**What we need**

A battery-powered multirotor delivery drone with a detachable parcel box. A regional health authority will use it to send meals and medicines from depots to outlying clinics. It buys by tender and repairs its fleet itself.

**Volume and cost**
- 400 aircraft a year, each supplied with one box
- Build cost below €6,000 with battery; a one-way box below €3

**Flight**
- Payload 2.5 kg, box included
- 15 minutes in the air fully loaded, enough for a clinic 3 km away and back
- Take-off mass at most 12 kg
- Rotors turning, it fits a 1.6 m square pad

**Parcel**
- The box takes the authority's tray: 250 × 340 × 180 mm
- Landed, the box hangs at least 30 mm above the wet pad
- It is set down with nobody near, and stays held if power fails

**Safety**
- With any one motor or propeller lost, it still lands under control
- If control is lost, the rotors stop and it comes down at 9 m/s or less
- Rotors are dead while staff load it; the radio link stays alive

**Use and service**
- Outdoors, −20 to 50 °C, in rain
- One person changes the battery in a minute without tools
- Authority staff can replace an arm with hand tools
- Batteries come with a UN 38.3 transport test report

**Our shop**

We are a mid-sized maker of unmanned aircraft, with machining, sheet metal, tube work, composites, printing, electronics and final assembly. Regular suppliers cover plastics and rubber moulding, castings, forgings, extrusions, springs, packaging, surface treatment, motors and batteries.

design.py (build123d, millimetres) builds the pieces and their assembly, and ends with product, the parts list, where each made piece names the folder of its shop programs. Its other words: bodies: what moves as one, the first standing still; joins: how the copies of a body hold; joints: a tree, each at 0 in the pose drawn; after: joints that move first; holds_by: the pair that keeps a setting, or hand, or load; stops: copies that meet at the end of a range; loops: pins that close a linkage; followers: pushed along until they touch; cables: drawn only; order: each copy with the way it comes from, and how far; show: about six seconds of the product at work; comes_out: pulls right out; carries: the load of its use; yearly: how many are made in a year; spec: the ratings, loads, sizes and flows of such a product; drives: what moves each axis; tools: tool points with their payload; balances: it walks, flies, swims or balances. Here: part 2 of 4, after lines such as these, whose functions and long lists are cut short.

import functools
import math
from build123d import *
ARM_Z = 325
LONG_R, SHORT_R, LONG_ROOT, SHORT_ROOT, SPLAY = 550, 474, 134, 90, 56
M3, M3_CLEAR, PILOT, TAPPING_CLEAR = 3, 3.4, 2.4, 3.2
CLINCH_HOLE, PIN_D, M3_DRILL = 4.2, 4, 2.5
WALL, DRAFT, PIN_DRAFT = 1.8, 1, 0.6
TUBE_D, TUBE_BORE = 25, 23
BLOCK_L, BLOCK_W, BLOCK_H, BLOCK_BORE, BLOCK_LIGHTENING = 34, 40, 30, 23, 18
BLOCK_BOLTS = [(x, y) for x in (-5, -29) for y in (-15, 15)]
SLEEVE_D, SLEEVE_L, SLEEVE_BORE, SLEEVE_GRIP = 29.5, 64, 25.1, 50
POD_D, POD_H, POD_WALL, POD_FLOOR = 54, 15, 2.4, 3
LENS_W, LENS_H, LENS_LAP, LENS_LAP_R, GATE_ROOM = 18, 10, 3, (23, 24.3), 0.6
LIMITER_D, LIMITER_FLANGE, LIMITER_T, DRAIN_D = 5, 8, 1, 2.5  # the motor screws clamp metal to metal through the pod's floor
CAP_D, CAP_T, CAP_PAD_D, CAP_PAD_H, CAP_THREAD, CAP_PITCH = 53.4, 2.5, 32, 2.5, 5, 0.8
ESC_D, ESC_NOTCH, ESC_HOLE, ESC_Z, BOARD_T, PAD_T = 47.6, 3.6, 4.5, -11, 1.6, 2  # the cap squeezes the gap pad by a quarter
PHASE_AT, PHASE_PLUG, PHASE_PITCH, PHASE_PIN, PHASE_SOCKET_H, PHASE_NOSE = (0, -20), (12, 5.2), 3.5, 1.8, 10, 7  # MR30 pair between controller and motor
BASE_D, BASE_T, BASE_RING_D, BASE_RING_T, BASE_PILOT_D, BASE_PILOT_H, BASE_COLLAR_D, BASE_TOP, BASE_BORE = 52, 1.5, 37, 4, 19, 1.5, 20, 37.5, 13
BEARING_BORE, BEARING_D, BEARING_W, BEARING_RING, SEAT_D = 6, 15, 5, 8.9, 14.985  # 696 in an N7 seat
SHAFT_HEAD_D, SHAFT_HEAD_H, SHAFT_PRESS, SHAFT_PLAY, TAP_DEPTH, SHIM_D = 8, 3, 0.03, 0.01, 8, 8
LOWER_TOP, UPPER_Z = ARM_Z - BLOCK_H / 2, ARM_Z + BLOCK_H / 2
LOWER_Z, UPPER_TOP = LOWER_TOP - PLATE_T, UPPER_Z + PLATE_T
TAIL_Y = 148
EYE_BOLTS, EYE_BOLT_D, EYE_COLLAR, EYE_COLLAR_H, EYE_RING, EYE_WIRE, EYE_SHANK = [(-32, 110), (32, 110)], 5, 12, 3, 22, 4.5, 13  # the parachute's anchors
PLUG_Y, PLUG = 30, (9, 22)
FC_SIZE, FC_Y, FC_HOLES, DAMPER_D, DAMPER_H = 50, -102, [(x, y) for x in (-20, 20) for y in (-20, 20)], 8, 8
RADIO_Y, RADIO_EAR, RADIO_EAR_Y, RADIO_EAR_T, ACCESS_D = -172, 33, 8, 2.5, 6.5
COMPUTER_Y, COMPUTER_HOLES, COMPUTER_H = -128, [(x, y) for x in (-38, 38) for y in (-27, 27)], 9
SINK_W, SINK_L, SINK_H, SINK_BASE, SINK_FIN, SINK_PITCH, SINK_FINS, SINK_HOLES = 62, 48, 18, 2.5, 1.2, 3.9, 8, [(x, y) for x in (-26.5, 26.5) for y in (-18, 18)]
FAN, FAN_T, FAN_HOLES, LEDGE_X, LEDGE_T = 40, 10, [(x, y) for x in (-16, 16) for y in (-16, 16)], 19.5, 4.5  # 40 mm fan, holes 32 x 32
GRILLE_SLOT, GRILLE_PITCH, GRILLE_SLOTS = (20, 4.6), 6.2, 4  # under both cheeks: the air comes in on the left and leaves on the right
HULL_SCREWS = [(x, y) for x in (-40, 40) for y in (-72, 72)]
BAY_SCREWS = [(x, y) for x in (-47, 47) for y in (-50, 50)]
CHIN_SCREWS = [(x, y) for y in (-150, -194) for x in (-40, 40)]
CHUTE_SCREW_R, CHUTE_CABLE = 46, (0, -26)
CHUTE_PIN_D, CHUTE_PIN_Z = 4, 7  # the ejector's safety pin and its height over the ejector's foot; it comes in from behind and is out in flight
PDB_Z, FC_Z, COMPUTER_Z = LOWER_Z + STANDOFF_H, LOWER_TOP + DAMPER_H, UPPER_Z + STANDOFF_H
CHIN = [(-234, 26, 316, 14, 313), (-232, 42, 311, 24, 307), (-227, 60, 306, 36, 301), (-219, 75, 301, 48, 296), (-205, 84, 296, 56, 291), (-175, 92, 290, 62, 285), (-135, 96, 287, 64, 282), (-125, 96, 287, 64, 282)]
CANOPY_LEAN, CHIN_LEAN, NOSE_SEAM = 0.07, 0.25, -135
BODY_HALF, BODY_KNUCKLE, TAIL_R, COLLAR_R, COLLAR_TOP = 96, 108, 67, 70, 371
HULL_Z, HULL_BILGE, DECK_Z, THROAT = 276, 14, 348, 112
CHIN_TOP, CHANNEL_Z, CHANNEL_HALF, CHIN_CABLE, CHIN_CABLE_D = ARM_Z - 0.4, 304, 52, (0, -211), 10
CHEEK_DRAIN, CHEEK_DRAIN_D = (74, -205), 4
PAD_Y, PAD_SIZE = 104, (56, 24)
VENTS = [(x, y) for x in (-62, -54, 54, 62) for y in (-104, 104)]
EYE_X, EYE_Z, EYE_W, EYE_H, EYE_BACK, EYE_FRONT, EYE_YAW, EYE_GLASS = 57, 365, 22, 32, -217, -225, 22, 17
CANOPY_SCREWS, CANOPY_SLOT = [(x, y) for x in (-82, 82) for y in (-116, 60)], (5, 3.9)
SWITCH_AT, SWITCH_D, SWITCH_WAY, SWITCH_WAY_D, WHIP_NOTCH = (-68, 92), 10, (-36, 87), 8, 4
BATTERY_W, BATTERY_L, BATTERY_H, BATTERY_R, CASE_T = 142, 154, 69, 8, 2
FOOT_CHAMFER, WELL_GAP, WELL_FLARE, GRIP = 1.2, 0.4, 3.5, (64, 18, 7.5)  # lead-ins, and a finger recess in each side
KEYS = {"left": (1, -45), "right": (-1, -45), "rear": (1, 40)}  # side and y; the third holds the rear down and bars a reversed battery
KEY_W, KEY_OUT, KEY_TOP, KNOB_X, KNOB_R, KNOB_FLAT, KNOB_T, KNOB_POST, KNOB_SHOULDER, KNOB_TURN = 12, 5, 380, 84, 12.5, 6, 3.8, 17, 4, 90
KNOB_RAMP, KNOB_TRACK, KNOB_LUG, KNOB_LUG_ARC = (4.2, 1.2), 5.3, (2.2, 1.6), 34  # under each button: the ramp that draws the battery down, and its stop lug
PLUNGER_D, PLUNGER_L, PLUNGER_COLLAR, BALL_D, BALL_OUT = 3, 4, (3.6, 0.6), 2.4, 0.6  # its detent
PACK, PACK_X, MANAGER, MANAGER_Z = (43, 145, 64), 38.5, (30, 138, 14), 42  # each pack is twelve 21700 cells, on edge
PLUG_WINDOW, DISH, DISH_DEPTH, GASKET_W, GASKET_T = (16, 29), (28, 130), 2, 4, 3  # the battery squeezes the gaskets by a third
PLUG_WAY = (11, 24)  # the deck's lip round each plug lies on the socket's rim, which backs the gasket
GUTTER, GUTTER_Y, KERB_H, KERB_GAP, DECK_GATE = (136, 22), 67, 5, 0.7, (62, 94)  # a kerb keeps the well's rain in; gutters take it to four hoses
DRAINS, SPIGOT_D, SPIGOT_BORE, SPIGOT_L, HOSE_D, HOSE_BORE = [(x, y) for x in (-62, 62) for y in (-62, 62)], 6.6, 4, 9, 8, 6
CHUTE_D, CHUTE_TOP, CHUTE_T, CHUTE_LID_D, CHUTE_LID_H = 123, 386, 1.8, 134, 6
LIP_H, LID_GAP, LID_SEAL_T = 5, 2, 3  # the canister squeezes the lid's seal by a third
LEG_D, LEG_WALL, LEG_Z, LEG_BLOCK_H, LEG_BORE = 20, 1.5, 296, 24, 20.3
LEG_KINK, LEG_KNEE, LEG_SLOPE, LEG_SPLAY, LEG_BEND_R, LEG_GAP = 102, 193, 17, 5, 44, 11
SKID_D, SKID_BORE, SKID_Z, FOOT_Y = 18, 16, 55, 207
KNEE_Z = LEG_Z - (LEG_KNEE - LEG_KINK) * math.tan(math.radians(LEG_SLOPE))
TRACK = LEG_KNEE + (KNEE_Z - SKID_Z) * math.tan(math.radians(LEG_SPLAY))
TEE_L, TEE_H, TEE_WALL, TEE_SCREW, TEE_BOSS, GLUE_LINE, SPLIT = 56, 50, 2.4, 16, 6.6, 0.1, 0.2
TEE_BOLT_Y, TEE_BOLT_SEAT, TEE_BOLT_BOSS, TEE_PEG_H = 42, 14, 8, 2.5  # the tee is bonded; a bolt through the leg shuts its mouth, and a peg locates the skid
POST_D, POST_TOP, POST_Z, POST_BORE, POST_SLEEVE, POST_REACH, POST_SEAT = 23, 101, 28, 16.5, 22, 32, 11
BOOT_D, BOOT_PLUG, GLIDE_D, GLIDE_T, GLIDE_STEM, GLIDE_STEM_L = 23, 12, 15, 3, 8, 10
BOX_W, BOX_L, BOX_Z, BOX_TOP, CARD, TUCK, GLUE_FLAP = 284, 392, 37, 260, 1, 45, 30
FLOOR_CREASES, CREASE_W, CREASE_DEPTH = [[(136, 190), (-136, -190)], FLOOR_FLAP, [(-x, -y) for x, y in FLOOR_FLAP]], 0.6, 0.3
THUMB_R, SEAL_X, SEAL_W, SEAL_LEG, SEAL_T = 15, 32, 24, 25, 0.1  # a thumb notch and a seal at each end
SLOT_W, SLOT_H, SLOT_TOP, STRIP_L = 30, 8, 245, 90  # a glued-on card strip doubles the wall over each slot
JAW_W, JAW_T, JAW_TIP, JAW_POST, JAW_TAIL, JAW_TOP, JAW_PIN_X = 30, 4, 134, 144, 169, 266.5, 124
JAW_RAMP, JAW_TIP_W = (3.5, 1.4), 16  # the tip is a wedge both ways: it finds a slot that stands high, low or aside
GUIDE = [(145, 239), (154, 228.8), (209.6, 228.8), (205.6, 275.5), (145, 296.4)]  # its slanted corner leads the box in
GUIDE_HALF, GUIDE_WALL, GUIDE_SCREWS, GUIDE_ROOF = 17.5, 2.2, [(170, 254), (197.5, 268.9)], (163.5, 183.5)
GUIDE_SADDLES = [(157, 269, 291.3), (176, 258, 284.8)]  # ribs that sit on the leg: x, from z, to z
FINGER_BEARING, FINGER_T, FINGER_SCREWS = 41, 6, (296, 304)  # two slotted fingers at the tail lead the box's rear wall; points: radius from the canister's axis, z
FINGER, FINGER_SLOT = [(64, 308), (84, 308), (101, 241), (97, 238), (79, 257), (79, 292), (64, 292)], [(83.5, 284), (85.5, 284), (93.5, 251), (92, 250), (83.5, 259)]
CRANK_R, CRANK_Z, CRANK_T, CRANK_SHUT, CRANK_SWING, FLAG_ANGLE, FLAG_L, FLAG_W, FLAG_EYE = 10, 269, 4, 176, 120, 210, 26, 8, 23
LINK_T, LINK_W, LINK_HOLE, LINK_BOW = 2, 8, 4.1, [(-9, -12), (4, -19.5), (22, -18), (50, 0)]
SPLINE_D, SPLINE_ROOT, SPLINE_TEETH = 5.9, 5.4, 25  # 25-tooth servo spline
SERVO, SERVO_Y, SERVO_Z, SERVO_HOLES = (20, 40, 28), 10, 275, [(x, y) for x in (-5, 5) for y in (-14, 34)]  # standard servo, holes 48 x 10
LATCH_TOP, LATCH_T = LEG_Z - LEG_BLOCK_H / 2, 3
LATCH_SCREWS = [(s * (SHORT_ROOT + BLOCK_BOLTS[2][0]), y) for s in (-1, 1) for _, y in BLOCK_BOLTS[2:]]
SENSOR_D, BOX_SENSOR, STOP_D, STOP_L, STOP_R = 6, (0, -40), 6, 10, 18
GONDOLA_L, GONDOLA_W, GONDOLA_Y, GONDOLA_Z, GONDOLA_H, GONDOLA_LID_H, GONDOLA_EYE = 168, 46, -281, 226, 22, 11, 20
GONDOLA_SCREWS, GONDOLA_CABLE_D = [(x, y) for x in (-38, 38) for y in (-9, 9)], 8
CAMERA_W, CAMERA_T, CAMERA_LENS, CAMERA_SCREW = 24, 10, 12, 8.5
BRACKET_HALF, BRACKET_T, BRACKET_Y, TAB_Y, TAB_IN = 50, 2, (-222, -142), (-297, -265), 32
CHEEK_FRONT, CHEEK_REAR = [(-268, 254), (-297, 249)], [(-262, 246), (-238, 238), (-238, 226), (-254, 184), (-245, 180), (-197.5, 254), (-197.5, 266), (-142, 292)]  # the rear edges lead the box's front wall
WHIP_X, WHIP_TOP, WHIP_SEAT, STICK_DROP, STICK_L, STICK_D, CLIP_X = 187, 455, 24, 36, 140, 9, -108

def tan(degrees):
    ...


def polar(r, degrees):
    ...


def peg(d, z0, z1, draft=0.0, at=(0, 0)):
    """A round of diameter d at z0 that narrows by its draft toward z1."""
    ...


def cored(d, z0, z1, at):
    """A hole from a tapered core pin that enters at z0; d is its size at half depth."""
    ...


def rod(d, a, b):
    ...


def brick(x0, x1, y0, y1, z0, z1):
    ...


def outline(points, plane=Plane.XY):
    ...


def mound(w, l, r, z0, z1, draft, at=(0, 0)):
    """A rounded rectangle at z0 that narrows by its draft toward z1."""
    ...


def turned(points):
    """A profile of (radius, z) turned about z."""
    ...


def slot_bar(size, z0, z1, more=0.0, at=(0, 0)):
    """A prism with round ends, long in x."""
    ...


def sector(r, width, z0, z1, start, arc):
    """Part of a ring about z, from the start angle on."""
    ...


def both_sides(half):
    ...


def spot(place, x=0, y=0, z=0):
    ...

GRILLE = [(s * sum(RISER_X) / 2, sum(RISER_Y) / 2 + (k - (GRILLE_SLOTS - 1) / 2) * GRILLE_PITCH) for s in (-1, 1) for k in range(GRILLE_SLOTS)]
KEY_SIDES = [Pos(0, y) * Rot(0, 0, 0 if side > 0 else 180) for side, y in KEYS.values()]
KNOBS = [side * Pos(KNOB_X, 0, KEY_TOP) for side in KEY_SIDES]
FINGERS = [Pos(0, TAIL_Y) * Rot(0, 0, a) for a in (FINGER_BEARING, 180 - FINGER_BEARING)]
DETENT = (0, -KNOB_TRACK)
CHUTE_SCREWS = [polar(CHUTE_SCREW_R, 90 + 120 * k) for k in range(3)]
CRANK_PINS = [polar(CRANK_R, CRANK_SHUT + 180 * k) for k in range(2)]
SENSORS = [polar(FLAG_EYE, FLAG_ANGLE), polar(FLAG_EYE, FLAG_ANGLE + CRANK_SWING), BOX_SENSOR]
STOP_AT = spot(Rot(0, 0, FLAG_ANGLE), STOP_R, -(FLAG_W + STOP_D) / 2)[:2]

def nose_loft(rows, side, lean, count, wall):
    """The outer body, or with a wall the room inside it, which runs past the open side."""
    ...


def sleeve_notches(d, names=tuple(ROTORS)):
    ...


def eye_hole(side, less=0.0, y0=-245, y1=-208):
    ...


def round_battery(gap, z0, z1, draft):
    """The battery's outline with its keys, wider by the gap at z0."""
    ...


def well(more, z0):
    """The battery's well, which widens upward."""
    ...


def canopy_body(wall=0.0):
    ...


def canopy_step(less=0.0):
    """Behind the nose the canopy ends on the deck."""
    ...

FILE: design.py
def make_canopy():
    bosses = [peg(6.4, DECK_Z - 1, 400, -0.6, at) for at in CANOPY_SCREWS]
    room = canopy_body(WALL).cut(well(1.8, DECK_Z - 8), *bosses)
    with BuildPart() as canopy:
        add(canopy_body())
        add(room, mode=Mode.SUBTRACT)
        add([canopy_step(), well(0, DECK_Z - 9)], mode=Mode.SUBTRACT)
        add(brick(-BODY_HALF, BODY_HALF, -300, 300, HULL_Z, 500), mode=Mode.INTERSECT)  # a narrow land along each side takes the gate
        add(peg(CHUTE_D + 3.4, DECK_Z + 2, 400, at=(0, TAIL_Y)), mode=Mode.SUBTRACT)
        add([eye_hole(-1), eye_hole(1), *sleeve_notches(SLEEVE_D + 1, ("front left", "front right"))], mode=Mode.SUBTRACT)
        add([cored(PILOT, DECK_Z - 1, DECK_Z + 13, at) for at in CANOPY_SCREWS], mode=Mode.SUBTRACT)
        add(peg(SWITCH_D + 0.2, COLLAR_TOP - 4, COLLAR_TOP + 2, at=SWITCH_AT), mode=Mode.SUBTRACT)
        groove = sector(KNOB_TRACK, KNOB_LUG[0] + 0.5, -KNOB_LUG[1] - 0.2, 1, -KNOB_LUG_ARC / 2, KNOB_LUG_ARC + KNOB_TURN)
        seats = [peg(M3 + 1, -6, 1), groove, peg(PLUNGER_D, -6, 1, at=DETENT), peg(PLUNGER_COLLAR[0] + 0.1, -PLUNGER_COLLAR[1], 1, at=DETENT)]
        add([knob * seat for knob in KNOBS for seat in seats], mode=Mode.SUBTRACT)
    return canopy.part


@functools.cache
def chin_body(wall=0.0):
    channel = both_sides([(CHANNEL_HALF + 0.4 * wall, CHANNEL_Z + wall), (CHANNEL_HALF + 30 + 0.4 * wall, CHANNEL_Z - 34 + wall)])
    return nose_loft(CHIN, -1, CHIN_LEAN, 16, wall).cut(Solid.extrude(outline(channel, Plane.XZ.offset(260)), (0, 160, 0)))


def chin_end():
    return Solid.extrude(outline([(NOSE_SEAM + 0.6, 270), (NOSE_SEAM - 2.8, 335), (0, 335), (0, 270)], Plane.YZ.offset(-200)), (400, 0, 0))


def make_chin():
    with BuildPart() as chin:
        add(chin_body())
        add(chin_body(WALL), mode=Mode.SUBTRACT)
        add([peg(8.4, LOWER_Z, CHANNEL_Z + 1, -3, at) for at in CHIN_SCREWS])
        add([chin_end(), brick(-120, 120, -260, 0, CHIN_TOP, DECK_Z), *sleeve_notches(SLEEVE_D + 3.6, ("front left", "front right"))], mode=Mode.SUBTRACT)
        add([peg(M3_CLEAR, CHANNEL_Z - 1, LOWER_Z, at=at) for at in CHIN_SCREWS] + [peg(CHIN_CABLE_D, CHANNEL_Z - 1, LOWER_Z, at=CHIN_CABLE)], mode=Mode.SUBTRACT)
        add([slot_bar(GRILLE_SLOT, HULL_Z, LOWER_Z, at=at) for at in GRILLE], mode=Mode.SUBTRACT)
        add([peg(CHEEK_DRAIN_D, HULL_Z, LOWER_Z, at=(s * CHEEK_DRAIN[0], CHEEK_DRAIN[1])) for s in (-1, 1)], mode=Mode.SUBTRACT)
    return chin.part


def plan(less, z, front=None):
    """The body seen from above, drawn in by less: square at the nose, round at the parachute."""
    reach = math.hypot(BODY_HALF, TAIL_Y - BODY_KNUCKLE)
    turn = math.degrees(math.atan2(BODY_KNUCKLE - TAIL_Y, BODY_HALF) + math.acos(TAIL_R / reach))
    half, nose = BODY_HALF - less, NOSE_SEAM + (less if front is None else front)
    x, y = polar(TAIL_R - less, turn)
    knuckle = BODY_KNUCKLE - less * tan(turn / 2)
    a, b, c = Vector(half, nose, z), Vector(half, knuckle, z), Vector(x, TAIL_Y + y, z)
    d, e, f = (Vector(-p.X, p.Y, z) for p in (c, b, a))
    return Wire([Edge.make_line(a, b), Edge.make_line(b, c), Edge.make_three_point_arc(c, (0, TAIL_Y + TAIL_R - less, z), d), Edge.make_line(d, e), Edge.make_line(e, f), Edge.make_line(f, a)])


@functools.cache
def hull_body(wall=0.0):
    bilge = HULL_Z + HULL_BILGE + 0.4 * wall
    tub = Solid.make_loft([plan(wall - wall * tan(2), ARM_Z + wall), plan(wall + (ARM_Z - bilge) * tan(2), bilge), plan(HULL_BILGE - 2 + 0.5 * wall, HULL_Z + wall)], ruled=True)
    pads = [mound(PAD_SIZE[0] - 2 * wall, PAD_SIZE[1] - 2 * wall, 8 - wall, HULL_Z + 3, BOX_TOP + GATE_ROOM + wall, 8, (0, s * PAD_Y)) for s in (-1, 1)]
    return tub.fuse(*pads).cut(*[peg(7.5 + 2 * wall, LOWER_Z - WALL + wall, HULL_Z - 1, -1.5, at) for at in HULL_SCREWS])


def notch(width, z0, z1, y0, y1):
    """A gap across a wall that widens from z0 toward z1."""
    flare = abs(z1 - z0) * tan(3)
    return Solid.extrude(outline(both_sides([(width / 2, z0), (width / 2 + flare, z1)]), Plane.XZ.offset(-y0)), (0, y1 - y0, 0))


def hull_notches(more=0.0):
    sides = [notch(BLOCK_W + 0.6 + 2 * more, LATCH_TOP - 0.4 - more, ARM_Z + 1, 80, 110).rotate(Axis.Z, a) for a in (-90, 90)]
    return [*sides, notch(THROAT + 2 * more, LOWER_Z - 0.5 - more, ARM_Z + 1, NOSE_SEAM - 8, NOSE_SEAM + 8), *sleeve_notches(SLEEVE_D + 3.6 + 2 * more, ("front left", "rear left", "rear right", "front right"))]


def hull_moulding():
    with BuildPart() as hull:
        add(hull_body())
        add([hull_body(WALL), *hull_notches()], mode=Mode.SUBTRACT)
        add([peg(M3_CLEAR, LOWER_Z - 4, LOWER_Z + 1, at=at) for at in HULL_SCREWS], mode=Mode.SUBTRACT)
        with BuildSketch(Plane.XY.offset(HULL_Z)):
            with Locations((0, SERVO_Y)):
                RectangleRounded(SERVO[0] + 2, SERVO[1] + 2, 1.5)
            with Locations(*SENSORS):
                Circle(SENSOR_D / 2 + 0.8)
            with Locations(STOP_AT):
                Circle(STOP_D / 2 + 0.8)
            with Locations(*VENTS):
                SlotOverall(26, 3.5, rotation=90)
            with Locations(*DRAINS):
                Circle(HOSE_D / 2 + 2)
        extrude(amount=WALL, mode=Mode.SUBTRACT)
        with Locations((0, -PAD_Y, BOX_TOP), (0, PAD_Y, BOX_TOP)):  # the pads are its lowest points
            Cylinder(DRAIN_D / 2, 4 * WALL, mode=Mode.SUBTRACT)
    return hull.part


def make_hull():
    with BuildPart() as hull:
        add(hull_moulding())
        add([finger * rod(TAPPING_CLEAR, (TAIL_R - 8, 0, z), (TAIL_R + 2, 0, z)) for finger in FINGERS for z in FINGER_SCREWS], mode=Mode.SUBTRACT)
        pin_z = LOWER_TOP + CHUTE_T + CHUTE_PIN_Z
        add(rod(CHUTE_PIN_D + 1, (0, TAIL_Y + TAIL_R - 8, pin_z), (0, TAIL_Y + TAIL_R + 2, pin_z)), mode=Mode.SUBTRACT)
    return hull.part


def make_box_guide():
    """x is the radius from the canister's axis; its root is hollowed to the hull's tail."""
    with BuildPart() as finger:
        with BuildSketch(Plane.XZ):
            Polygon(*FINGER[::-1], align=None)
            Polygon(*FINGER_SLOT[::-1], align=None, mode=Mode.SUBTRACT)
        extrude(amount=FINGER_T / 2, both=True)
        add(peg(2 * TAIL_R, ARM_Z, HULL_Z, 2), mode=Mode.SUBTRACT)
        add([rod(PILOT, (TAIL_R - 4, 0, z), (TAIL_R + 9, 0, z)) for z in FINGER_SCREWS], mode=Mode.SUBTRACT)
    return finger.part


@functools.cache
def bay_body(wall=0.0):
    top = DECK_Z - wall
    tub = Solid.make_loft([plan(wall - wall * tan(2), ARM_Z - wall, wall - wall * tan(3.5)), plan(wall + (top - ARM_Z) * tan(2), top, wall + (top - ARM_Z) * tan(3.5))], ruled=True)
    dishes = [mound(w + 2 * wall, l + 2 * wall, 6 + wall, top - DISH_DEPTH, DECK_Z + 1, -3, (0, y)) for (w, l), y in ((DISH, 0), (GUTTER, -GUTTER_Y), (GUTTER, GUTTER_Y))]
    gate = peg(10 - 2 * wall, DECK_Z + KERB_H - wall, DECK_Z - 3, -3, DECK_GATE)
    return tub.fuse(gate).cut(*dishes, *[peg(7.5 + 2 * wall, UPPER_TOP + WALL - wall, DECK_Z + 1, -3, at) for at in BAY_SCREWS])


def bay_notches(more=0.0):
    coax = notch(WHIP_NOTCH + 2 * more, DECK_Z - WALL - 0.6 + more, ARM_Z + 8, SHORT_ROOT, SHORT_ROOT + 20).rotate(Axis.Z, 90)
    return [notch(THROAT - 4 + 2 * more, DECK_Z + 1, ARM_Z - 3, NOSE_SEAM - 8, -84 + more), coax, *sleeve_notches(SLEEVE_D + 2 + 2 * more)]


def make_battery_bay():
    with BuildPart() as bay:
        add(bay_body())
        add([bay_body(WALL), *bay_notches()], mode=Mode.SUBTRACT)
        clear, floor = WELL_GAP + WALL + KERB_GAP, DECK_Z - DISH_DEPTH
        add(round_battery(clear + WALL, DECK_Z, DECK_Z + KERB_H, 2) - round_battery(clear, DECK_Z, DECK_Z + KERB_H, -2))
        add([peg(SPIGOT_D, floor - WALL, floor - WALL - SPIGOT_L, DRAFT, at) for at in DRAINS])
        add([cored(SPIGOT_BORE, floor, floor - WALL - SPIGOT_L, at) for at in DRAINS], mode=Mode.SUBTRACT)
        add([peg(M3_CLEAR, UPPER_TOP - 1, DECK_Z, at=at) for at in BAY_SCREWS], mode=Mode.SUBTRACT)
        add([mound(*PLUG_WINDOW, 2, floor - WALL, PDB_Z + BOARD_T + SOCKET_H, DRAFT, (0, y)) for y in (-PLUG_Y, PLUG_Y)], mode=Mode.SUBTRACT)
        with BuildSketch(Plane.XY.offset(DECK_Z)):
            with Locations((0, TAIL_Y)):
                Circle(CHUTE_D / 2 + 1.5)
            with Locations((0, -PLUG_Y), (0, PLUG_Y)):
                RectangleRounded(*PLUG_WAY, 2)
            with Locations(*CANOPY_SCREWS):
                SlotOverall(*CANOPY_SLOT, rotation=90)  # for two mouldings' scatter
            with Locations(SWITCH_WAY):
                Circle(SWITCH_WAY_D / 2)
        extrude(amount=-WALL - DISH_DEPTH, mode=Mode.SUBTRACT)
    return bay.part


def make_plug_gasket():
    """Keeps the rain that runs down the well off a battery socket."""
    with BuildPart() as gasket:
        with BuildSketch():
            RectangleRounded(PLUG_WINDOW[0] + 2 * GASKET_W, PLUG_WINDOW[1] + 2 * GASKET_W, 2 + GASKET_W)
            RectangleRounded(*PLUG_WINDOW, 2, mode=Mode.SUBTRACT)
        extrude(amount=GASKET_T)
    return gasket.part


def make_camera_bezel():
    """Oval hood, along z from its back; its front follows the turn of the face."""
    depth = EYE_BACK - EYE_FRONT
    with BuildPart() as bezel:
        with BuildSketch():
            Ellipse(EYE_W / 2 - 0.1, EYE_H / 2 - 0.1)
        extrude(amount=2 * depth)
        split(bisect_by=Plane((0, 0, depth), z_dir=(tan(EYE_YAW), 0, 1)), keep=Keep.BOTTOM)
        add([peg(EYE_GLASS - 3, 0, 2), peg(EYE_GLASS + 0.2, 2, 2 * depth)], mode=Mode.SUBTRACT)
    return bezel.part


# ================================================================ battery and parachute
@functools.cache
def case_body(wall=0.0):
    low = -wall / 2 if wall else FOOT_CHAMFER
    size, key_size, key_at = (BATTERY_W - 2 * wall, BATTERY_L - 2 * wall, BATTERY_R - wall), (2 * KEY_OUT + 4 - 2 * wall, KEY_W - 2 * wall, 2.8 - wall), (BATTERY_W / 2 - 2, 0)
    shell, key = mound(*size, low, BATTERY_H - wall, DRAFT), mound(*key_size, low, KEY_TOP - DECK_Z - wall, PIN_DRAFT, key_at)
    shell = shell.fillet(4 - wall, shell.edges().group_by(Axis.Z)[-1])
    if not wall:
        shell, key = shell.fuse(mound(*size, low, 0, 45)), key.fuse(mound(*key_size, low, 0, 45, key_at))
    return shell.fuse(*[side * key for side in KEY_SIDES])


def finger_recess(side, reach=BATTERY_W / 2 + 2):
    """Under the roof, which is the ledge."""
    long, high, deep = GRIP
    return (Plane.YZ * mound(long, high, 3, BATTERY_W / 2 - 1 - deep, reach, -2, (0, BATTERY_H - 4 - high / 2))).rotate(Axis.Z, 90 - 90 * side)


def case_room(wall):
    long, high, deep = GRIP
    low = BATTERY_H - 4 - high - wall - 0.4
    bulges = [mound(2 * (deep + 1 + wall), long + 1 + 2 * wall, 2 + wall, low, BATTERY_H, -PIN_DRAFT, (s * BATTERY_W / 2, 0)) for s in (-1, 1)]
    return case_body(wall).cut(*bulges)


def make_battery_case():
    with BuildPart() as case:
        add(case_body())
        add([case_room(CASE_T), finger_recess(-1), finger_recess(1)], mode=Mode.SUBTRACT)
    return case.part


def make_battery_base():
    less = 2 * CASE_T + 0.2
    with BuildPart() as base:
        with BuildSketch():
            RectangleRounded(BATTERY_W - less, BATTERY_L - less, BATTERY_R - CASE_T)
            with Locations(*[(s * (BATTERY_W / 2 - 2), y) for s, y in KEYS.values()]):
                RectangleRounded(2 * KEY_OUT + 3.7 - 2 * CASE_T, KEY_W - 2 * CASE_T - 0.3, 1)
            with Locations((0, -PLUG_Y), (0, PLUG_Y)):
                RectangleRounded(PLUG[0] + 0.4, PLUG[1] + 0.4, 1, mode=Mode.SUBTRACT)
        extrude(amount=CASE_T)
    return base.part


def make_battery_foam():
    with BuildPart() as pad:
        with BuildSketch():
            RectangleRounded(PACK[0] - 8, PACK[1] - 12, 4)
        extrude(amount=BATTERY_H - 2 * CASE_T - PACK[2])
    return pad.part


def make_battery_latch():
    """A quarter-turn button, as shut, with the battery toward -x; z = 0 is the post's top. Open, its flat lets the key pass."""
    low, (run, rise) = (KNOB_SHOULDER - KNOB_T) / 2, KNOB_RAMP
    apex = BALL_OUT + BALL_D / 2 * (math.sqrt(2) - 1)
    with BuildPart() as knob:
        add(peg(2 * KNOB_R, low, low + KNOB_T))
        add(brick(-KNOB_R, KNOB_R, KNOB_FLAT, KNOB_R, 0, KNOB_SHOULDER), mode=Mode.SUBTRACT)
        extrude(outline([(KNOB_FLAT - run, low), (KNOB_FLAT, low), (KNOB_FLAT, low + rise)], Plane.YZ.offset(-KNOB_R)), KNOB_R - 4, dir=(1, 0, 0), mode=Mode.SUBTRACT)
        add([mound(7, 3, 1, low + KNOB_T, low + KNOB_T + 6, 2, (s * (KNOB_R - 4), 0)) for s in (-1, 1)])
        add(sector(KNOB_TRACK, KNOB_LUG[0], -KNOB_LUG[1], low, -KNOB_LUG_ARC / 2, KNOB_LUG_ARC))
        add([(Pos(*DETENT) * turned([(0, 0), (apex, 0), (0, apex)])).rotate(Axis.Z, -a) for a in (0, KNOB_TURN)], mode=Mode.SUBTRACT)
        Hole(2.1)
    return knob.part


def canister_body(wall=0.0):
    return peg(CHUTE_D - 2 * wall, wall, CHUTE_TOP - LOWER_TOP + wall, -PIN_DRAFT)

def make_parachute_canister():
    with BuildPart() as can:
        add(canister_body())
        add(canister_body(CHUTE_T), mode=Mode.SUBTRACT)
        with Locations(*CHUTE_SCREWS):
            Hole(M3_CLEAR / 2)
        with Locations(CHUTE_CABLE):
            Hole(3.8)
        add(rod(CHUTE_PIN_D + 1, (0, CHUTE_D / 2 - 8, CHUTE_T + CHUTE_PIN_Z), (0, CHUTE_D / 2 + 2, CHUTE_T + CHUTE_PIN_Z)), mode=Mode.SUBTRACT)
        with Locations(*[(x, y - TAIL_Y) for x, y in EYE_BOLTS]):
            Hole(EYE_COLLAR / 2 + 0.5)
    return can.part


CHUTE_MOUTH = CHUTE_D - 2 * CHUTE_T + 2 * (CHUTE_TOP - LOWER_TOP - CHUTE_T) * tan(PIN_DRAFT)
LIP_R = CHUTE_MOUTH / 2 - LID_GAP


def make_parachute_lid():
    """z = 0 lies on the canister's rim. The seal round its lip holds it until the ejector fires."""
    lip, rim = LIP_R, CHUTE_LID_D / 2
    with BuildPart() as lid:
        with BuildSketch(Plane.XZ):
            Polygon((0, CHUTE_LID_H), (lip - 20, CHUTE_LID_H), (rim - 2, CHUTE_LID_H - 3), (rim, CHUTE_LID_H - 5), (rim + 0.1, -2), (rim - 1.7, -2), (rim - 1.9, 0), (lip, 0), (lip - LIP_H * tan(PIN_DRAFT), -LIP_H), (lip - 1.4, -LIP_H), (lip - 1.7, CHUTE_LID_H - 4.3),
                    (lip - 20, CHUTE_LID_H - 2), (0, CHUTE_LID_H - 2), align=None)
        revolve(axis=Axis.Z)
    return lid.part


# ================================================================ landing gear (the left side; the right is the same, turned half round)
LEG_START = SHORT_ROOT - BLOCK_L
LEG_PIN_X = -BLOCK_L / 2
TEE_PLACE = Pos(TRACK, 0, SKID_Z) * Rot(0, -LEG_SPLAY, 0)
LEG_CORNERS = [(LEG_START, 0, LEG_Z), (LEG_KINK, 0, LEG_Z), (LEG_KNEE, 0, KNEE_Z), spot(TEE_PLACE, 0, 0, LEG_GAP)]


def leg_body(d, bore=0):
    with BuildPart(mode=Mode.PRIVATE) as leg:
        with BuildLine():
            FilletPolyline(*LEG_CORNERS, radius=LEG_BEND_R)
        with BuildSketch(Plane(LEG_CORNERS[0], z_dir=(1, 0, 0))):
            Circle(d / 2)
            if bore:
                Circle(bore / 2, mode=Mode.SUBTRACT)
        sweep()
    return leg.part


def make_leg():
    with BuildPart() as leg:
        add(leg_body(LEG_D, LEG_D - 2 * LEG_WALL))
        with Locations((SHORT_ROOT + LEG_PIN_X, 0, LEG_Z)):
            Hole(PIN_D / 2 + 0.05)
        add(rod(M3_CLEAR, *(spot(TEE_PLACE, s * LEG_D, 0, TEE_BOLT_Y) for s in (-1, 1))), mode=Mode.SUBTRACT)
    return leg.part


def make_leg_socket():
    with BuildPart() as socket:
        add(brick(-BLOCK_L, 0, -BLOCK_W / 2, BLOCK_W / 2, -LEG_BLOCK_H / 2, LEG_BLOCK_H / 2))
        add(turned([(0, -BLOCK_L), (LEG_BORE / 2, -BLOCK_L), (LEG_BORE / 2, -0.5), (LEG_BORE / 2 + 0.5, 0), (0, 0)]), rotation=(0, 90, 0), mode=Mode.SUBTRACT)
        with Locations(*BLOCK_BOLTS):
            Hole(M3_DRILL / 2)
        add([peg(M3, s * LEG_BLOCK_H / 2, s * (LEG_BLOCK_H / 2 - TAP_DEPTH), at=at) for at in BLOCK_BOLTS for s in (-1, 1)], mode=Mode.SUBTRACT)
        with Locations((LEG_PIN_X, 0)):
            Hole(PIN_D / 2)
    return socket.part


def tee_channels(more=0.0):
    end = Plane((0, LEG_GAP - more - 0.2, 0), z_dir=(0, 1, -tan(DRAFT)))
    return [rod(SKID_D + 2 * more, (-TEE_L, 0, 0), (TEE_L, 0, 0)), rod(LEG_D + 2 * more, (0, 0, 0), (0, 2 * TEE_H, 0)).split(end)]


def make_tee_half():
    """Skid along x, leg along y. Two alike close on each other: each has one screw's head and one screw's boss."""
    with BuildPart() as tee:
        add([rod(SKID_D + 2 * TEE_WALL, (-TEE_L / 2, 0, 0), (TEE_L / 2, 0, 0)), rod(LEG_D + 2 * TEE_WALL, (0, 0, 0), (0, TEE_H, 0))])
        with BuildSketch():
            Polygon(*both_sides([(TEE_L / 2 - 1, 0), (TEE_L / 2 - 1, 11), (LEG_D / 2 + 1, TEE_H - 6)]), align=None)
        extrude(amount=TEE_WALL)
        add([peg(TEE_BOSS + 0.6, 0, 3, 2, (-TEE_SCREW, TEE_SCREW)), peg(TEE_BOSS, 0, 8, 2, (TEE_SCREW, TEE_SCREW)), peg(TEE_BOLT_BOSS, TEE_BOLT_SEAT, 0, -2, (0, TEE_BOLT_Y))])
        add([*tee_channels(GLUE_LINE), brick(-50, 50, -50, 2 * TEE_H, -50, 0)], mode=Mode.SUBTRACT)
        add([peg(TAPPING_CLEAR, 0, 3, at=(-TEE_SCREW, TEE_SCREW)), peg(PILOT, 0, 8, at=(TEE_SCREW, TEE_SCREW)), peg(M3_CLEAR, 0, TEE_BOLT_SEAT, at=(0, TEE_BOLT_Y))], mode=Mode.SUBTRACT)
        add(peg(PIN_D, SKID_D / 2 + 0.5, SKID_D / 2 - TEE_PEG_H, DRAFT))
    return tee.part


def make_skid():
    with BuildPart() as skid:
        with BuildSketch(Plane.XZ):
            Circle(SKID_D / 2)
            Circle(SKID_BORE / 2, mode=Mode.SUBTRACT)
        extrude(amount=FOOT_Y - POST_SEAT, both=True)
        add(rod(PIN_D + 0.1, (-SKID_D, 0, 0), (SKID_D, 0, 0)), mode=Mode.SUBTRACT)
    return skid.part


def post_room(more=0.0):
    return peg(POST_BORE + 0.1 + 2 * more, POST_Z - SKID_Z - 1, POST_TOP - SKID_Z - 2.5 + more, 0.5)


def post_socket():
    return Solid.make_cone(SKID_D / 2 + 0.05, SKID_D / 2 + 0.05 + 50 * tan(0.5), 50, Plane((POST_SEAT, 0, 0), z_dir=(1, 0, 0)))


def make_foot_post():
    """The skid's axis is x."""
    low, high = POST_Z - SKID_Z, POST_TOP - SKID_Z
    with BuildPart() as post:
        add(turned([(0, low), (POST_D / 2 - 0.6, low), (POST_D / 2, 0), (POST_D / 2 - 1.3, high), (0, high)]))
        fillet(post.edges().sort_by(Axis.Z)[-1], 2)
        add(rod(POST_SLEEVE, (0, 0, 0), (POST_REACH, 0, 0)))
        add([post_room(), post_socket()], mode=Mode.SUBTRACT)
    return post.part


def make_foot_boot():
    r, plug = BOOT_D / 2, POST_BORE / 2
    grooves = [p for z in (12, 19) for p in ((r, z - 1.2), (r - 0.6, z), (r, z + 1.2))]
    with BuildPart() as boot:
        with BuildSketch(Plane.XZ):
            Polygon((GLIDE_STEM / 2, GLIDE_T), (r - 2, GLIDE_T), (r, GLIDE_T + 2), *grooves, (r, POST_Z), (plug, POST_Z), (plug - 0.15, POST_Z + BOOT_PLUG - 1), (plug - 1, POST_Z + BOOT_PLUG),
                    (plug - 2.5, POST_Z + BOOT_PLUG), (plug - 3, GLIDE_T + GLIDE_STEM_L + 2), (GLIDE_STEM / 2, GLIDE_T + GLIDE_STEM_L), align=None)
        revolve(axis=Axis.Z)
    return boot.part


GLIDE_OUTSIDE = [(GLIDE_STEM / 2 - 0.8, GLIDE_T + GLIDE_STEM_L), (GLIDE_STEM / 2 - 0.02, GLIDE_T + GLIDE_STEM_L - 0.8), (GLIDE_STEM / 2 - 0.02, GLIDE_T), (GLIDE_D / 2, GLIDE_T), (GLIDE_D / 2, 0.8), (GLIDE_D / 2 - 0.8, 0)]


def make_foot_glide():
    with BuildPart() as glide:
        with BuildSketch(Plane.XZ):
            Polygon((0, GLIDE_T + GLIDE_STEM_L), *GLIDE_OUTSIDE, (0, 0), align=None)
        revolve(axis=Axis.Z)
    return glide.part


# ================================================================ box latch
def jaw_profile():
    low, back = SLOT_TOP - JAW_T, JAW_POST + JAW_T
    run, rise = JAW_RAMP
    return [(JAW_TIP + run, SLOT_TOP), (JAW_TIP, SLOT_TOP - rise), (JAW_TIP, low + rise), (JAW_TIP + run, low), (JAW_TAIL, low), (JAW_TAIL, SLOT_TOP), (back, SLOT_TOP), (back, JAW_TOP), (JAW_PIN_X - 5, JAW_TOP), (JAW_PIN_X - 5, JAW_TOP - JAW_T), (JAW_POST, JAW_TOP - JAW_T), (JAW_POST, SLOT_TOP)]


def make_latch_jaw():
    with BuildPart() as jaw:
        with BuildSketch(Plane.XZ):
            Polygon(*jaw_profile(), align=None)
        extrude(amount=JAW_W / 2, both=True)
        with BuildSketch(Plane.XY.offset(SLOT_TOP)):
            for s in (-1, 1):
                Polygon(*[(JAW_TIP, s * JAW_TIP_W / 2), (JAW_POST, s * JAW_W / 2), (JAW_TIP, s * JAW_W / 2)][::s], align=None)
        extrude(amount=-JAW_T, mode=Mode.SUBTRACT)
        with Locations((JAW_PIN_X, 0, JAW_TOP)):
            Hole(M3 / 2, JAW_T)
    return jaw.part


def guide_body(wall=0.0):
    """In the guide's own frame x and y are the aircraft's x and z, and z runs from the split outward."""
    rim = outline(GUIDE)
    rim = rim.fillet_2d(6, rim.vertices().sort_by(Axis.X)[-2:-1]).outer_wire()
    rims = [(rim.offset_2d(-less, kind=Kind.INTERSECTION) if less else rim).moved(Pos(0, 0, z)) for less, z in ((wall * 0.85, -wall / 2), (wall * 0.85 + 0.2, GUIDE_HALF - wall))]
    return Solid.make_loft(rims, ruled=True)


def guide_notches(more=0.0):
    mouth = Solid.extrude(outline([(SLOT_TOP - JAW_T - 1.1 - more, -2), (JAW_TOP + 1.3 + more, -2), (JAW_TOP + 0.3 + more, GUIDE_HALF - GUIDE_WALL + more), (SLOT_TOP - JAW_T - 0.1 - more, GUIDE_HALF - GUIDE_WALL + more)], Plane.YZ.offset(135)), (14, 0, 0))
    return [mouth, leg_body(LEG_D + 2 * more).rotate(Axis.X, -90)]


def make_jaw_guide(hole=TAPPING_CLEAR):
    with BuildPart() as guide:
        add(guide_body())
        add(guide_body(GUIDE_WALL), mode=Mode.SUBTRACT)
        add(mound(GUIDE_ROOF[1] - GUIDE_ROOF[0], 2, 0.7, GUIDE_HALF - 1, 0, 0.6, (sum(GUIDE_ROOF) / 2, SLOT_TOP + 1.1)))
        bed = GUIDE[0][0] + 0.5, GUIDE_ROOF[1]
        add(mound(bed[1] - bed[0], 2, 0.7, GUIDE_HALF - 1, 0, 0.6, (sum(bed) / 2, SLOT_TOP - JAW_T - 1.1)))
        add([mound(2, high - low, 0.7, GUIDE_HALF - 1, 0, 0.6, (x, (low + high) / 2)) for x, low, high in GUIDE_SADDLES])
        add([peg(5.8, 0, GUIDE_HALF - 1, -PIN_DRAFT, at) for at in GUIDE_SCREWS])
        add([*guide_notches(), brick(100, 250, 200, 320, -5, SPLIT)], mode=Mode.SUBTRACT)
        add([cored(hole, 0, GUIDE_HALF if hole > PILOT else GUIDE_HALF - GUIDE_WALL, at) for at in GUIDE_SCREWS], mode=Mode.SUBTRACT)
    return guide.part


def make_jaw_guide_cover():
    return make_jaw_guide(TAPPING_CLEAR)


def make_jaw_guide_body():
    with BuildPart() as guide:
        add(make_jaw_guide(PILOT))
        mirror(about=Plane.XY, mode=Mode.REPLACE)
    return guide.part


def make_latch_base():
    reach = LATCH_SCREWS[-1][0] + 6
    with BuildPart() as base:
        with BuildSketch() as shape:
            Polygon(*both_sides([(9, BOX_SENSOR[1] - 8), (28, -21), (reach, -21), (reach, 21), (24, 21), (12, 40)]), align=None)
            fillet(shape.vertices(), 3)
            with Locations((0, SERVO_Y)):
                Rectangle(SERVO[0] + 0.6, SERVO[1] + 0.6, mode=Mode.SUBTRACT)
            with Locations((-42, 0), (42, 0)):
                RectangleRounded(26, 28, 5, mode=Mode.SUBTRACT)
        extrude(amount=LATCH_T)
        with Locations(*LATCH_SCREWS, STOP_AT):
            Hole(M3_CLEAR / 2)
        with Locations(*SERVO_HOLES):
            Hole(M3 / 2)
        with Locations(*SENSORS):
            Hole(SENSOR_D / 2)
    return base.part


def spline(less=0.0):
    return [polar((SPLINE_ROOT if k % 2 else SPLINE_D) / 2 - less, 180 * k / SPLINE_TEETH) for k in range(2 * SPLINE_TEETH)]


def make_latch_crank():
    with BuildPart() as crank:
        with BuildSketch() as shape:
            Circle(CRANK_R + 4.5)
            with Locations(polar(FLAG_L / 2, FLAG_ANGLE)):
                RectangleRounded(FLAG_L, FLAG_W, 2, rotation=FLAG_ANGLE)
            Polygon(*spline(), align=None, mode=Mode.SUBTRACT)
        extrude(amount=CRANK_T)
        with Locations(*CRANK_PINS):
            Hole(M3 / 2)
    return crank.part


def make_latch_link():
    """Bowed to pass the other link's pin."""
    ends = [CRANK_PINS[0], (JAW_PIN_X, 0)]
    with BuildPart() as link:
        with BuildSketch():
            with BuildLine():
                FilletPolyline(ends[0], *LINK_BOW, ends[1], radius=10)
                offset(amount=LINK_W / 2)
            make_face()
        extrude(amount=LINK_T, dir=(0, 0, 1))
        with Locations(*ends):
            Hole(LINK_HOLE / 2)
    return link.part


# ================================================================ folded pieces
def folded(points, thickness, radius, plane, start, end):
    """A strip bent at right angles along a line through the middle of its thickness, from start to end along the plane's normal."""
    with BuildSketch(mode=Mode.PRIVATE) as strip:
        with BuildLine():
            FilletPolyline(*points, radius=radius + thickness / 2)
        trace(line_width=thickness)
    return extrude(plane.offset(start) * strip.sketch, end - start, dir=plane.z_dir, mode=Mode.PRIVATE)


BOX_H = BOX_TOP - BOX_Z
FOLD = 2 * CARD  # a fold's outer radius
FLAP_SPAN = (FOLD + 3, BOX_H - TUCK)  # the lid's flaps stand on the glue flaps
LID_W, LID_L = BOX_W - 2 * CARD - 0.2, BOX_L - 2 * CARD - 0.2


def box_slots(z):
    with BuildSketch(mode=Mode.PRIVATE) as slot:
        Rectangle(SLOT_W, SLOT_H, align=(Align.CENTER, Align.MAX))
    return Solid.extrude(Plane.YZ.offset(-BOX_W) * slot.face().moved(Pos(0, z)), (2 * BOX_W, 0, 0))


def make_parcel_box():
    """Floor at z = 0. The end walls carry flaps that are glued inside the long walls."""
    x, y, mid = BOX_W / 2 - CARD / 2, BOX_L / 2 - CARD / 2, CARD / 2
    inner = x - CARD - 0.1
    with BuildPart() as box:
        add(folded([(-x, BOX_H), (-x, mid), (x, mid), (x, BOX_H)], CARD, CARD, Plane.XZ, FOLD - BOX_L / 2, BOX_L / 2 - FOLD))
        add(folded([(-y, BOX_H), (-y, mid), (y, mid), (y, BOX_H)], CARD, CARD, Plane.YZ, FOLD - mid - inner, inner + mid - FOLD))
        for s in (-1, 1):
            add(folded([(-inner, s * (y - GLUE_FLAP)), (-inner, s * y), (inner, s * y), (inner, s * (y - GLUE_FLAP))], CARD, CARD, Plane.XY, *FLAP_SPAN))
        add(box_slots(SLOT_TOP - BOX_Z), mode=Mode.SUBTRACT)
        add(rod(2 * THUMB_R, (0, -BOX_L, BOX_H), (0, BOX_L, BOX_H)), mode=Mode.SUBTRACT)
        for crease in FLOOR_CREASES:
            with BuildSketch():
                with BuildLine():
                    Polyline(*crease)
                    offset(amount=CREASE_W / 2)
                make_face()
            extrude(amount=CREASE_DEPTH, dir=(0, 0, 1), mode=Mode.SUBTRACT)
    return box.part


def make_box_lid():
    """Top at z = 0. Its flaps tuck inside the box and double the slots."""
    x, y, mid = LID_W / 2 - CARD / 2, LID_L / 2 - CARD / 2, -CARD / 2
    with BuildPart() as lid:
        add(folded([(-x, -TUCK), (-x, mid), (x, mid), (x, -TUCK)], CARD, CARD, Plane.XZ, FOLD - LID_L / 2, LID_L / 2 - FOLD))
        add(folded([(-y, -TUCK), (-y, mid), (y, mid), (y, -TUCK)], CARD, CARD, Plane.YZ, FOLD - LID_W / 2, LID_W / 2 - FOLD))
        add(box_slots(SLOT_TOP - BOX_TOP), mode=Mode.SUBTRACT)
    return lid.part


def make_slot_strip():
    """Lies flat; x is its height on the box's wall."""
    with BuildPart() as strip:
        Box(BOX_TOP - SLOT_TOP, STRIP_L, CARD, align=(Align.CENTER, Align.CENTER, Align.MIN))
    return strip.part


TAB_Z = GONDOLA_Z + GONDOLA_LID_H
WEB_Z = CHANNEL_Z - BRACKET_T
TAB_HOLES = [(x, GONDOLA_Y + y) for x, y in GONDOLA_SCREWS]


def cheek_outline():
    """In y and z, between the two bends."""
    top, low = CHANNEL_Z - 2 * BRACKET_T, TAB_Z + 2 * BRACKET_T
    return [(BRACKET_Y[1], top), (BRACKET_Y[0], top), (BRACKET_Y[0], top - 4), *CHEEK_FRONT, (TAB_Y[0], low), (TAB_Y[1], low), (TAB_Y[1], CHEEK_REAR[0][1]), *CHEEK_REAR]


def make_pod_bracket():
    x, web, tab = BRACKET_HALF - BRACKET_T / 2, WEB_Z + BRACKET_T / 2, TAB_Z + BRACKET_T / 2
    with BuildPart() as bracket:
        add(folded([(-x, web - 4), (-x, web), (x, web), (x, web - 4)], BRACKET_T, BRACKET_T, Plane.XZ, -BRACKET_Y[1], -BRACKET_Y[0]))
        for s in (-1, 1):
            extrude(outline(cheek_outline(), Plane.YZ.offset(s * x)), BRACKET_T / 2, both=True)
            add(folded([(s * x, tab + 4), (s * x, tab), (s * TAB_IN, tab)], BRACKET_T, BRACKET_T, Plane.XZ, -TAB_Y[1], -TAB_Y[0]))
        add([peg(M3_CLEAR, WEB_Z, CHANNEL_Z, at=at) for at in CHIN_SCREWS] + [peg(CHIN_CABLE_D, WEB_Z, CHANNEL_Z, at=CHIN_CABLE)], mode=Mode.SUBTRACT)
        add([peg(M3_CLEAR, TAB_Z, TAB_Z + BRACKET_T, at=at) for at in TAB_HOLES], mode=Mode.SUBTRACT)
    return bracket.part


# ================================================================ sensor pod and antenna clips
GONDOLA_CAMERA_SCREWS = [(s * EYE_X, t * CAMERA_SCREW) for s in (-1, 1) for t in (-1, 1)]
GONDOLA_CAMERA_Z = GONDOLA_LID_H - 5


def gondola_body(height, edge, wall=0.0):
    """Half of the sensor pod, from its seam at z = 0 to z = height."""
    way = math.copysign(1, height)
    body = mound(GONDOLA_L - 2 * wall, GONDOLA_W - 2 * wall, GONDOLA_W / 2 - 3 - wall, -way * wall / 2, height - way * wall, 2)
    return body.fillet(edge - wall, body.edges().group_by(Axis.Z)[-1 if way > 0 else 0])


def make_sensor_pod():
    with BuildPart() as pod:
        add(gondola_body(-GONDOLA_H, 9.5))
        add(gondola_body(-GONDOLA_H, 9.5, CASE_T), mode=Mode.SUBTRACT)
        add([peg(6, 0, 1 - GONDOLA_H, -0.6, at) for at in GONDOLA_SCREWS])
        add([cored(PILOT - 0.1, 0, 2.5 - GONDOLA_H, at) for at in GONDOLA_SCREWS], mode=Mode.SUBTRACT)
        with Locations((-EYE_X, 0), (EYE_X, 0)):
            Hole(GONDOLA_EYE / 2)
        Hole(DRAIN_D / 2)
    return pod.part


def make_sensor_pod_lid():
    with BuildPart() as lid:
        add(gondola_body(GONDOLA_LID_H, 9.5))
        add(gondola_body(GONDOLA_LID_H, 9.5, CASE_T), mode=Mode.SUBTRACT)
        add([peg(6.6, 0, GONDOLA_LID_H - 1, -2, at) for at in GONDOLA_SCREWS] + [peg(6.6, GONDOLA_CAMERA_Z, GONDOLA_LID_H - 1, -2, at) for at in GONDOLA_CAMERA_SCREWS])
        add([cored(M3_CLEAR, 0, GONDOLA_LID_H, at) for at in GONDOLA_SCREWS], mode=Mode.SUBTRACT)
        with Locations(*GONDOLA_CAMERA_SCREWS):
            Hole(M3_CLEAR / 2)
        Hole(GONDOLA_CABLE_D / 2)
    return lid.part


WHIP_SCREW_Z, WHIP_LUG = -TUBE_D / 2 - 6, 3


def make_whip_clamp():
    """A slit collar on the arm (axis x) with the whip's seat on top."""
    with BuildPart() as clamp:
        add([rod(TUBE_D + 5, (-7, 0, 0), (7, 0, 0)), peg(12, 0, WHIP_SEAT), brick(-5, 5, -7, WHIP_LUG, WHIP_SCREW_Z - 4, 0)])
        add([rod(TUBE_D, (-7, 0, 0), (7, 0, 0)), brick(-7, 7, -0.6, 0.6, -30, 0), peg(6, WHIP_SEAT - 8, WHIP_SEAT)], mode=Mode.SUBTRACT)
        add([rod(TAPPING_CLEAR, (0, 0, WHIP_SCREW_Z), (0, 8, WHIP_SCREW_Z)), rod(PILOT, (0, -8, WHIP_SCREW_Z), (0, 0, WHIP_SCREW_Z))], mode=Mode.SUBTRACT)
    return clamp.part


def make_antenna_clip():
    """Carries the stick antenna's free end under the arm; the arm's axis is z."""
    with BuildPart() as clip:
        with BuildSketch():
            Circle(TUBE_D / 2 + 2)
            Rectangle(6, STICK_DROP, align=(Align.CENTER, Align.MAX))
            with Locations((0, -STICK_DROP)):
                Circle(STICK_D / 2 + 2)
                Circle(STICK_D / 2 + 0.15, mode=Mode.SUBTRACT)
            Circle(TUBE_D / 2 + 0.15, mode=Mode.SUBTRACT)
        extrude(amount=10)
    return clip.part


# ================================================================ bought parts, to their outer sizes
def make_unit(*solids, less=()):
    with BuildPart() as unit:
        add(list(solids))
        if less:
            add(list(less), mode=Mode.SUBTRACT)
    return unit.part


def hexagon(across, z0, z1):
    return Solid.extrude(outline([polar(across / math.sqrt(3), 60 * k) for k in range(6)], Plane.XY.offset(z0)), (0, 0, z1 - z0))


EYE_Z0 = EYE_COLLAR_H + EYE_RING / 2 - 2  # the middle of the eye


def make_cap_screw(length):
    return make_unit(turned([(0, -length), (1.15, -length), (1.5, 0.36 - length), (1.5, 0), (2.75, 0), (2.75, 2.7), (2.5, 3), (0, 3)]), less=[hexagon(2.5, 1.35, 3)])


def make_button_screw(length):
    return make_unit(turned([(0, -length), (1.15, -length), (1.5, 0.36 - length), (1.5, 0), (2.85, 0), (2.85, 0.25), (2.2, 1.1), (1.2, 1.65), (0, 1.65)]), less=[hexagon(2, 0.66, 1.65)])


def make_tapping_screw(length):
    return make_unit(turned([(0, -length), (0.3, -length), (1.45, 2.3 - length), (1.45, 0), (2.75, 0), (2.75, 1.4), (1.8, 2.4), (0, 2.4)]), less=[brick(-1.4, 1.4, -0.35, 0.35, 1.1, 3), brick(-0.35, 0.35, -1.4, 1.4, 1.1, 3)])


def make_shoulder_screw(shoulder, head):
    """M3 with a 4 mm shoulder, which seats at z = 0."""
    return make_unit(turned([(0, -4), (1.5, -4), (1.5, 0), (1.99, 0), (1.99, shoulder), (head / 2, shoulder), (head / 2, shoulder + 2), (0, shoulder + 2)]), less=[hexagon(2, shoulder + 0.6, shoulder + 2)])


def make_dowel(length):
    return make_unit(turned([(0, 0), (PIN_D / 2 - 0.4, 0), (PIN_D / 2, 0.4), (PIN_D / 2, length - 0.4), (PIN_D / 2 - 0.4, length), (0, length)]))


def make_spring_pin(length):
    """As fitted in a drilled hole; 4.5 across when free."""
    r = PIN_D / 2
    return make_unit(turned([(r - 0.8, 0), (r - 0.4, 0), (r, 0.7), (r, length - 0.7), (r - 0.4, length), (r - 0.8, length)]), less=[brick(0, PIN_D, -0.15, 0.15, 0, length)])


def make_bearing_ring(d):
    """The inner or the outer ring, by its seat."""
    r, mid = BEARING_RING / 2, BEARING_W / 2
    return make_unit(turned([(d / 2, 0), (r, 0), (r, mid - 0.6), (r - 0.6, mid), (r, mid + 0.6), (r, BEARING_W), (d / 2, BEARING_W)]))


def make_lock_nut():
    return make_unit(hexagon(5.5, 0, 2.4), peg(5.2, 2.4, 4, 14), less=[peg(M3, 0, 4)])


def make_eye_nut():
    return make_unit(hexagon(8, 0, 4.7), peg(7.5, 4.7, 6.2, 20), less=[peg(EYE_BOLT_D, 0, 6.2)])


def make_eye_bolt():
    """Its collar seats at z = 0, and its eye looks along x."""
    ring = Solid.make_torus((EYE_RING - EYE_WIRE) / 2, EYE_WIRE / 2, Plane((0, 0, EYE_Z0), z_dir=(1, 0, 0)))
    return make_unit(peg(EYE_BOLT_D, 0, -EYE_SHANK), peg(EYE_COLLAR, 0, EYE_COLLAR_H), ring)


def make_limiter():
    """z = 0 on top of its flange."""
    return make_unit(peg(LIMITER_D, 0, POD_FLOOR), peg(LIMITER_FLANGE, 0, -LIMITER_T), less=[peg(3.2, -LIMITER_T, POD_FLOOR)])


def make_phase_socket():
    return make_unit(slot_bar(PHASE_PLUG, 0, PHASE_SOCKET_H), slot_bar(PHASE_PLUG, PHASE_SOCKET_H, PHASE_SOCKET_H + PHASE_NOSE, -0.8))


def make_phase_plug():
    mouth = ESC_Z + BOARD_T + PHASE_SOCKET_H + 0.5
    return make_unit(slot_bar(PHASE_PLUG, mouth, POD_H + BASE_T), less=[slot_bar(PHASE_PLUG, mouth, mouth + PHASE_NOSE, -0.65), slot_bar(PHASE_PLUG, mouth, mouth + 1, -0.35)])


def make_plunger():
    """z = 0 at its collar's top."""
    return make_unit(peg(PLUNGER_D, 0, -PLUNGER_L), peg(PLUNGER_COLLAR[0], 0, -PLUNGER_COLLAR[1]), less=[peg(BALL_D + 0.1, 0, 1 - PLUNGER_L)])


def make_detent_ball():
    return make_unit(Pos(0, 0, BALL_OUT - BALL_D / 2) * Solid.make_sphere(BALL_D / 2))


def make_box_seal():
    """Over the rear wall's rim, which is the origin."""
    return make_unit(brick(-SEAL_W / 2, SEAL_W / 2, -SEAL_LEG, SEAL_T, 0, SEAL_T), brick(-SEAL_W / 2, SEAL_W / 2, 0, SEAL_T, -SEAL_LEG, 0))


def make_packed_parachute():
    return make_unit(peg(CHUTE_D - 2 * CHUTE_T, 0, 52), less=[peg(EYE_RING + 2, 0, 8, at=(x, y - TAIL_Y)) for x, y in EYE_BOLTS])


def make_clinch_nut():
    return make_unit(peg(CLINCH_HOLE, -0.9, 0), peg(6.3, 0, 1.5), less=[peg(M3, -1, 2)])


def make_push_button():
    return make_unit(*[brick(-3, 3, y - 0.3, y + 0.3, -19, -14) for y in (-0.8, 0.8)], turned([(0, -14), (SWITCH_D / 2, -14), (SWITCH_D / 2, -6), (SWITCH_D / 2 + 0.5, -WALL - 0.1), (SWITCH_D / 2, -WALL - 0.1), (SWITCH_D / 2, 0), (7, 0), (6.5, 1.5), (4, 1.5), (4, 3), (0, 3)]))


def make_grommet(hole, panel):
    r, top = hole / 2, panel + 0.1
    return make_unit(turned([(r - 1.2, -1.5), (r + 1.5, -1.5), (r + 1.5, 0), (r, 0), (r, top), (r + 0.4, top), (r - 0.4, top + 1.5), (r - 1.2, top + 1.5)]))


def make_damper():
    return make_unit(peg(DAMPER_D, 0, DAMPER_H), peg(M3, -4, 0), less=[peg(M3, DAMPER_H - 5.5, DAMPER_H)])


CAP_STUD = CAP_T + CAP_PAD_H


def make_vent_plug():
    return make_unit(peg(CAP_THREAD, -CAP_STUD, 0), hexagon(8, 0, 2), less=[peg(2.5, -CAP_STUD, 1)])


def make_satellite_antenna():
    return make_unit(turned([(0, -CAP_STUD), (CAP_THREAD / 2, -CAP_STUD), (CAP_THREAD / 2, 0), (15, 0), (15, 8), (19, 9), (19, 12), (17.5, 14), (17, 48), (16.3, 49.8), (14.5, 50.5), (0, 50.5)]))


def make_stick_antenna():
    z = STICK_DROP - POD_H - CAP_T
    return make_unit(peg(CAP_THREAD, -CAP_STUD, 0), peg(18, 0, z + 6), rod(STICK_D, (0, 0, z), (STICK_L, 0, z)))


def make_whip_antenna():
    top = WHIP_TOP - ARM_Z - WHIP_SEAT
    return make_unit(turned([(0, -7), (2.5, -7), (2.5, 0), (5, 0), (5, 22), (4.2, 26), (3, top - 1.5), (1.8, top), (0, top)]))


def make_camera():
    """Back at z = 0, looking along +z."""
    return make_unit(brick(-CAMERA_W / 2, CAMERA_W / 2, -CAMERA_W / 2, CAMERA_W / 2, 0, CAMERA_T), peg(14, CAMERA_T, CAMERA_T + CAMERA_LENS), less=[peg(M3, 0, 6, at=(0, s * CAMERA_SCREW)) for s in (-1, 1)])


def make_radar():
    y = CHIN_SCREWS[-1][1]
    return make_unit(mound(60, 34, 4, -2, -40, 1, (0, y - 24)) - brick(-6, 6, y - 24, y - 6, -41, 0), brick(-45, 45, y - 10, y + 5, -2, 0), less=[peg(M3_CLEAR, -2, 0, at=at) for at in CHIN_SCREWS[2:]])


def make_radio_unit():
    return make_unit(brick(-27, 27, -22, 22, 0, 13), brick(-RADIO_EAR - 4, RADIO_EAR + 4, RADIO_EAR_Y - 5, RADIO_EAR_Y + 5, 0, RADIO_EAR_T), less=[peg(M3_CLEAR, 0, RADIO_EAR_T, at=(s * RADIO_EAR, RADIO_EAR_Y)) for s in (-1, 1)])


def make_vision_computer():
    return make_unit(brick(-43, 43, -32, 32, 0, BOARD_T), brick(-32, 32, -25, 25, BOARD_T, COMPUTER_H), less=[peg(3.2, 0, BOARD_T, at=at) for at in COMPUTER_HOLES] + [peg(M3, COMPUTER_H - 5, COMPUTER_H, at=at) for at in SINK_HOLES])


def make_fan():
    blades = [brick(6, 19.5, -0.6, 0.6, 1, FAN_T - 1).rotate(Axis.Z, 72 * k) for k in range(5)]
    return make_unit(mound(FAN, FAN, 3, 0, FAN_T, 0) - peg(FAN - 2, 0, FAN_T), peg(18, 1, FAN_T), *blades, less=[peg(M3_CLEAR, 0, FAN_T, at=at) for at in FAN_HOLES])


def make_servo_case():
    w, l, h = SERVO
    ear = LATCH_TOP - SERVO_Z
    return make_unit(mound(w, l, 1, 0, h, 0, (0, SERVO_Y)), brick(-9, 9, SERVO_Y - 27.5, SERVO_Y + 27.5, ear, ear + 2.5), less=[peg(6.1, 0, 6), *[peg(M3_CLEAR, ear, ear + 3, at=at) for at in SERVO_HOLES]])

def make_servo_output():
    """z = 0 at the crank's underside."""
    return make_unit(Solid.extrude(outline(spline(0.02), Plane.XY.offset(0.2)), (0, 0, CRANK_T - 0.2)), peg(6, CRANK_T, SERVO_Z - CRANK_Z + 6), less=[peg(M3, 0, 7)])


def make_proximity_switch():
    return make_unit(peg(SENSOR_D, 0, 20), hexagon(8, LATCH_TOP - SERVO_Z + 0.5, LATCH_TOP - SERVO_Z + 3))


def make_cell_pack():
    return make_unit(mound(*PACK[:2], 5, 0, PACK[2], 0))


PLUG_DEPTH, SOCKET_H = 14, 27


def make_battery_plug():
    return make_unit(mound(*PLUG, 1, 2 - PLUG_DEPTH, -PLUG_DEPTH, 25), mound(*PLUG, 1, 2 - PLUG_DEPTH, CASE_T, 0), mound(PLUG[0] + 5, PLUG[1] + 6, 1, CASE_T, CASE_T + 8, 0))


def make_battery_socket():
    mouth = (PLUG[0] + 0.3, PLUG[1] + 0.3, 1)
    return make_unit(mound(PLUG[0] + 4, PLUG[1] + 4, 2, 0, SOCKET_H, 0), less=[mound(*mouth, DECK_Z - PLUG_DEPTH - 1 - PDB_Z - BOARD_T, SOCKET_H, 0), mound(*mouth, SOCKET_H - 1.5, SOCKET_H, -30)])


def make_battery_manager():
    inner = PACK_X - PACK[0] / 2
    return make_unit(brick(inner - MANAGER[0], inner, -MANAGER[1] / 2, MANAGER[1] / 2, 0, MANAGER[2]))
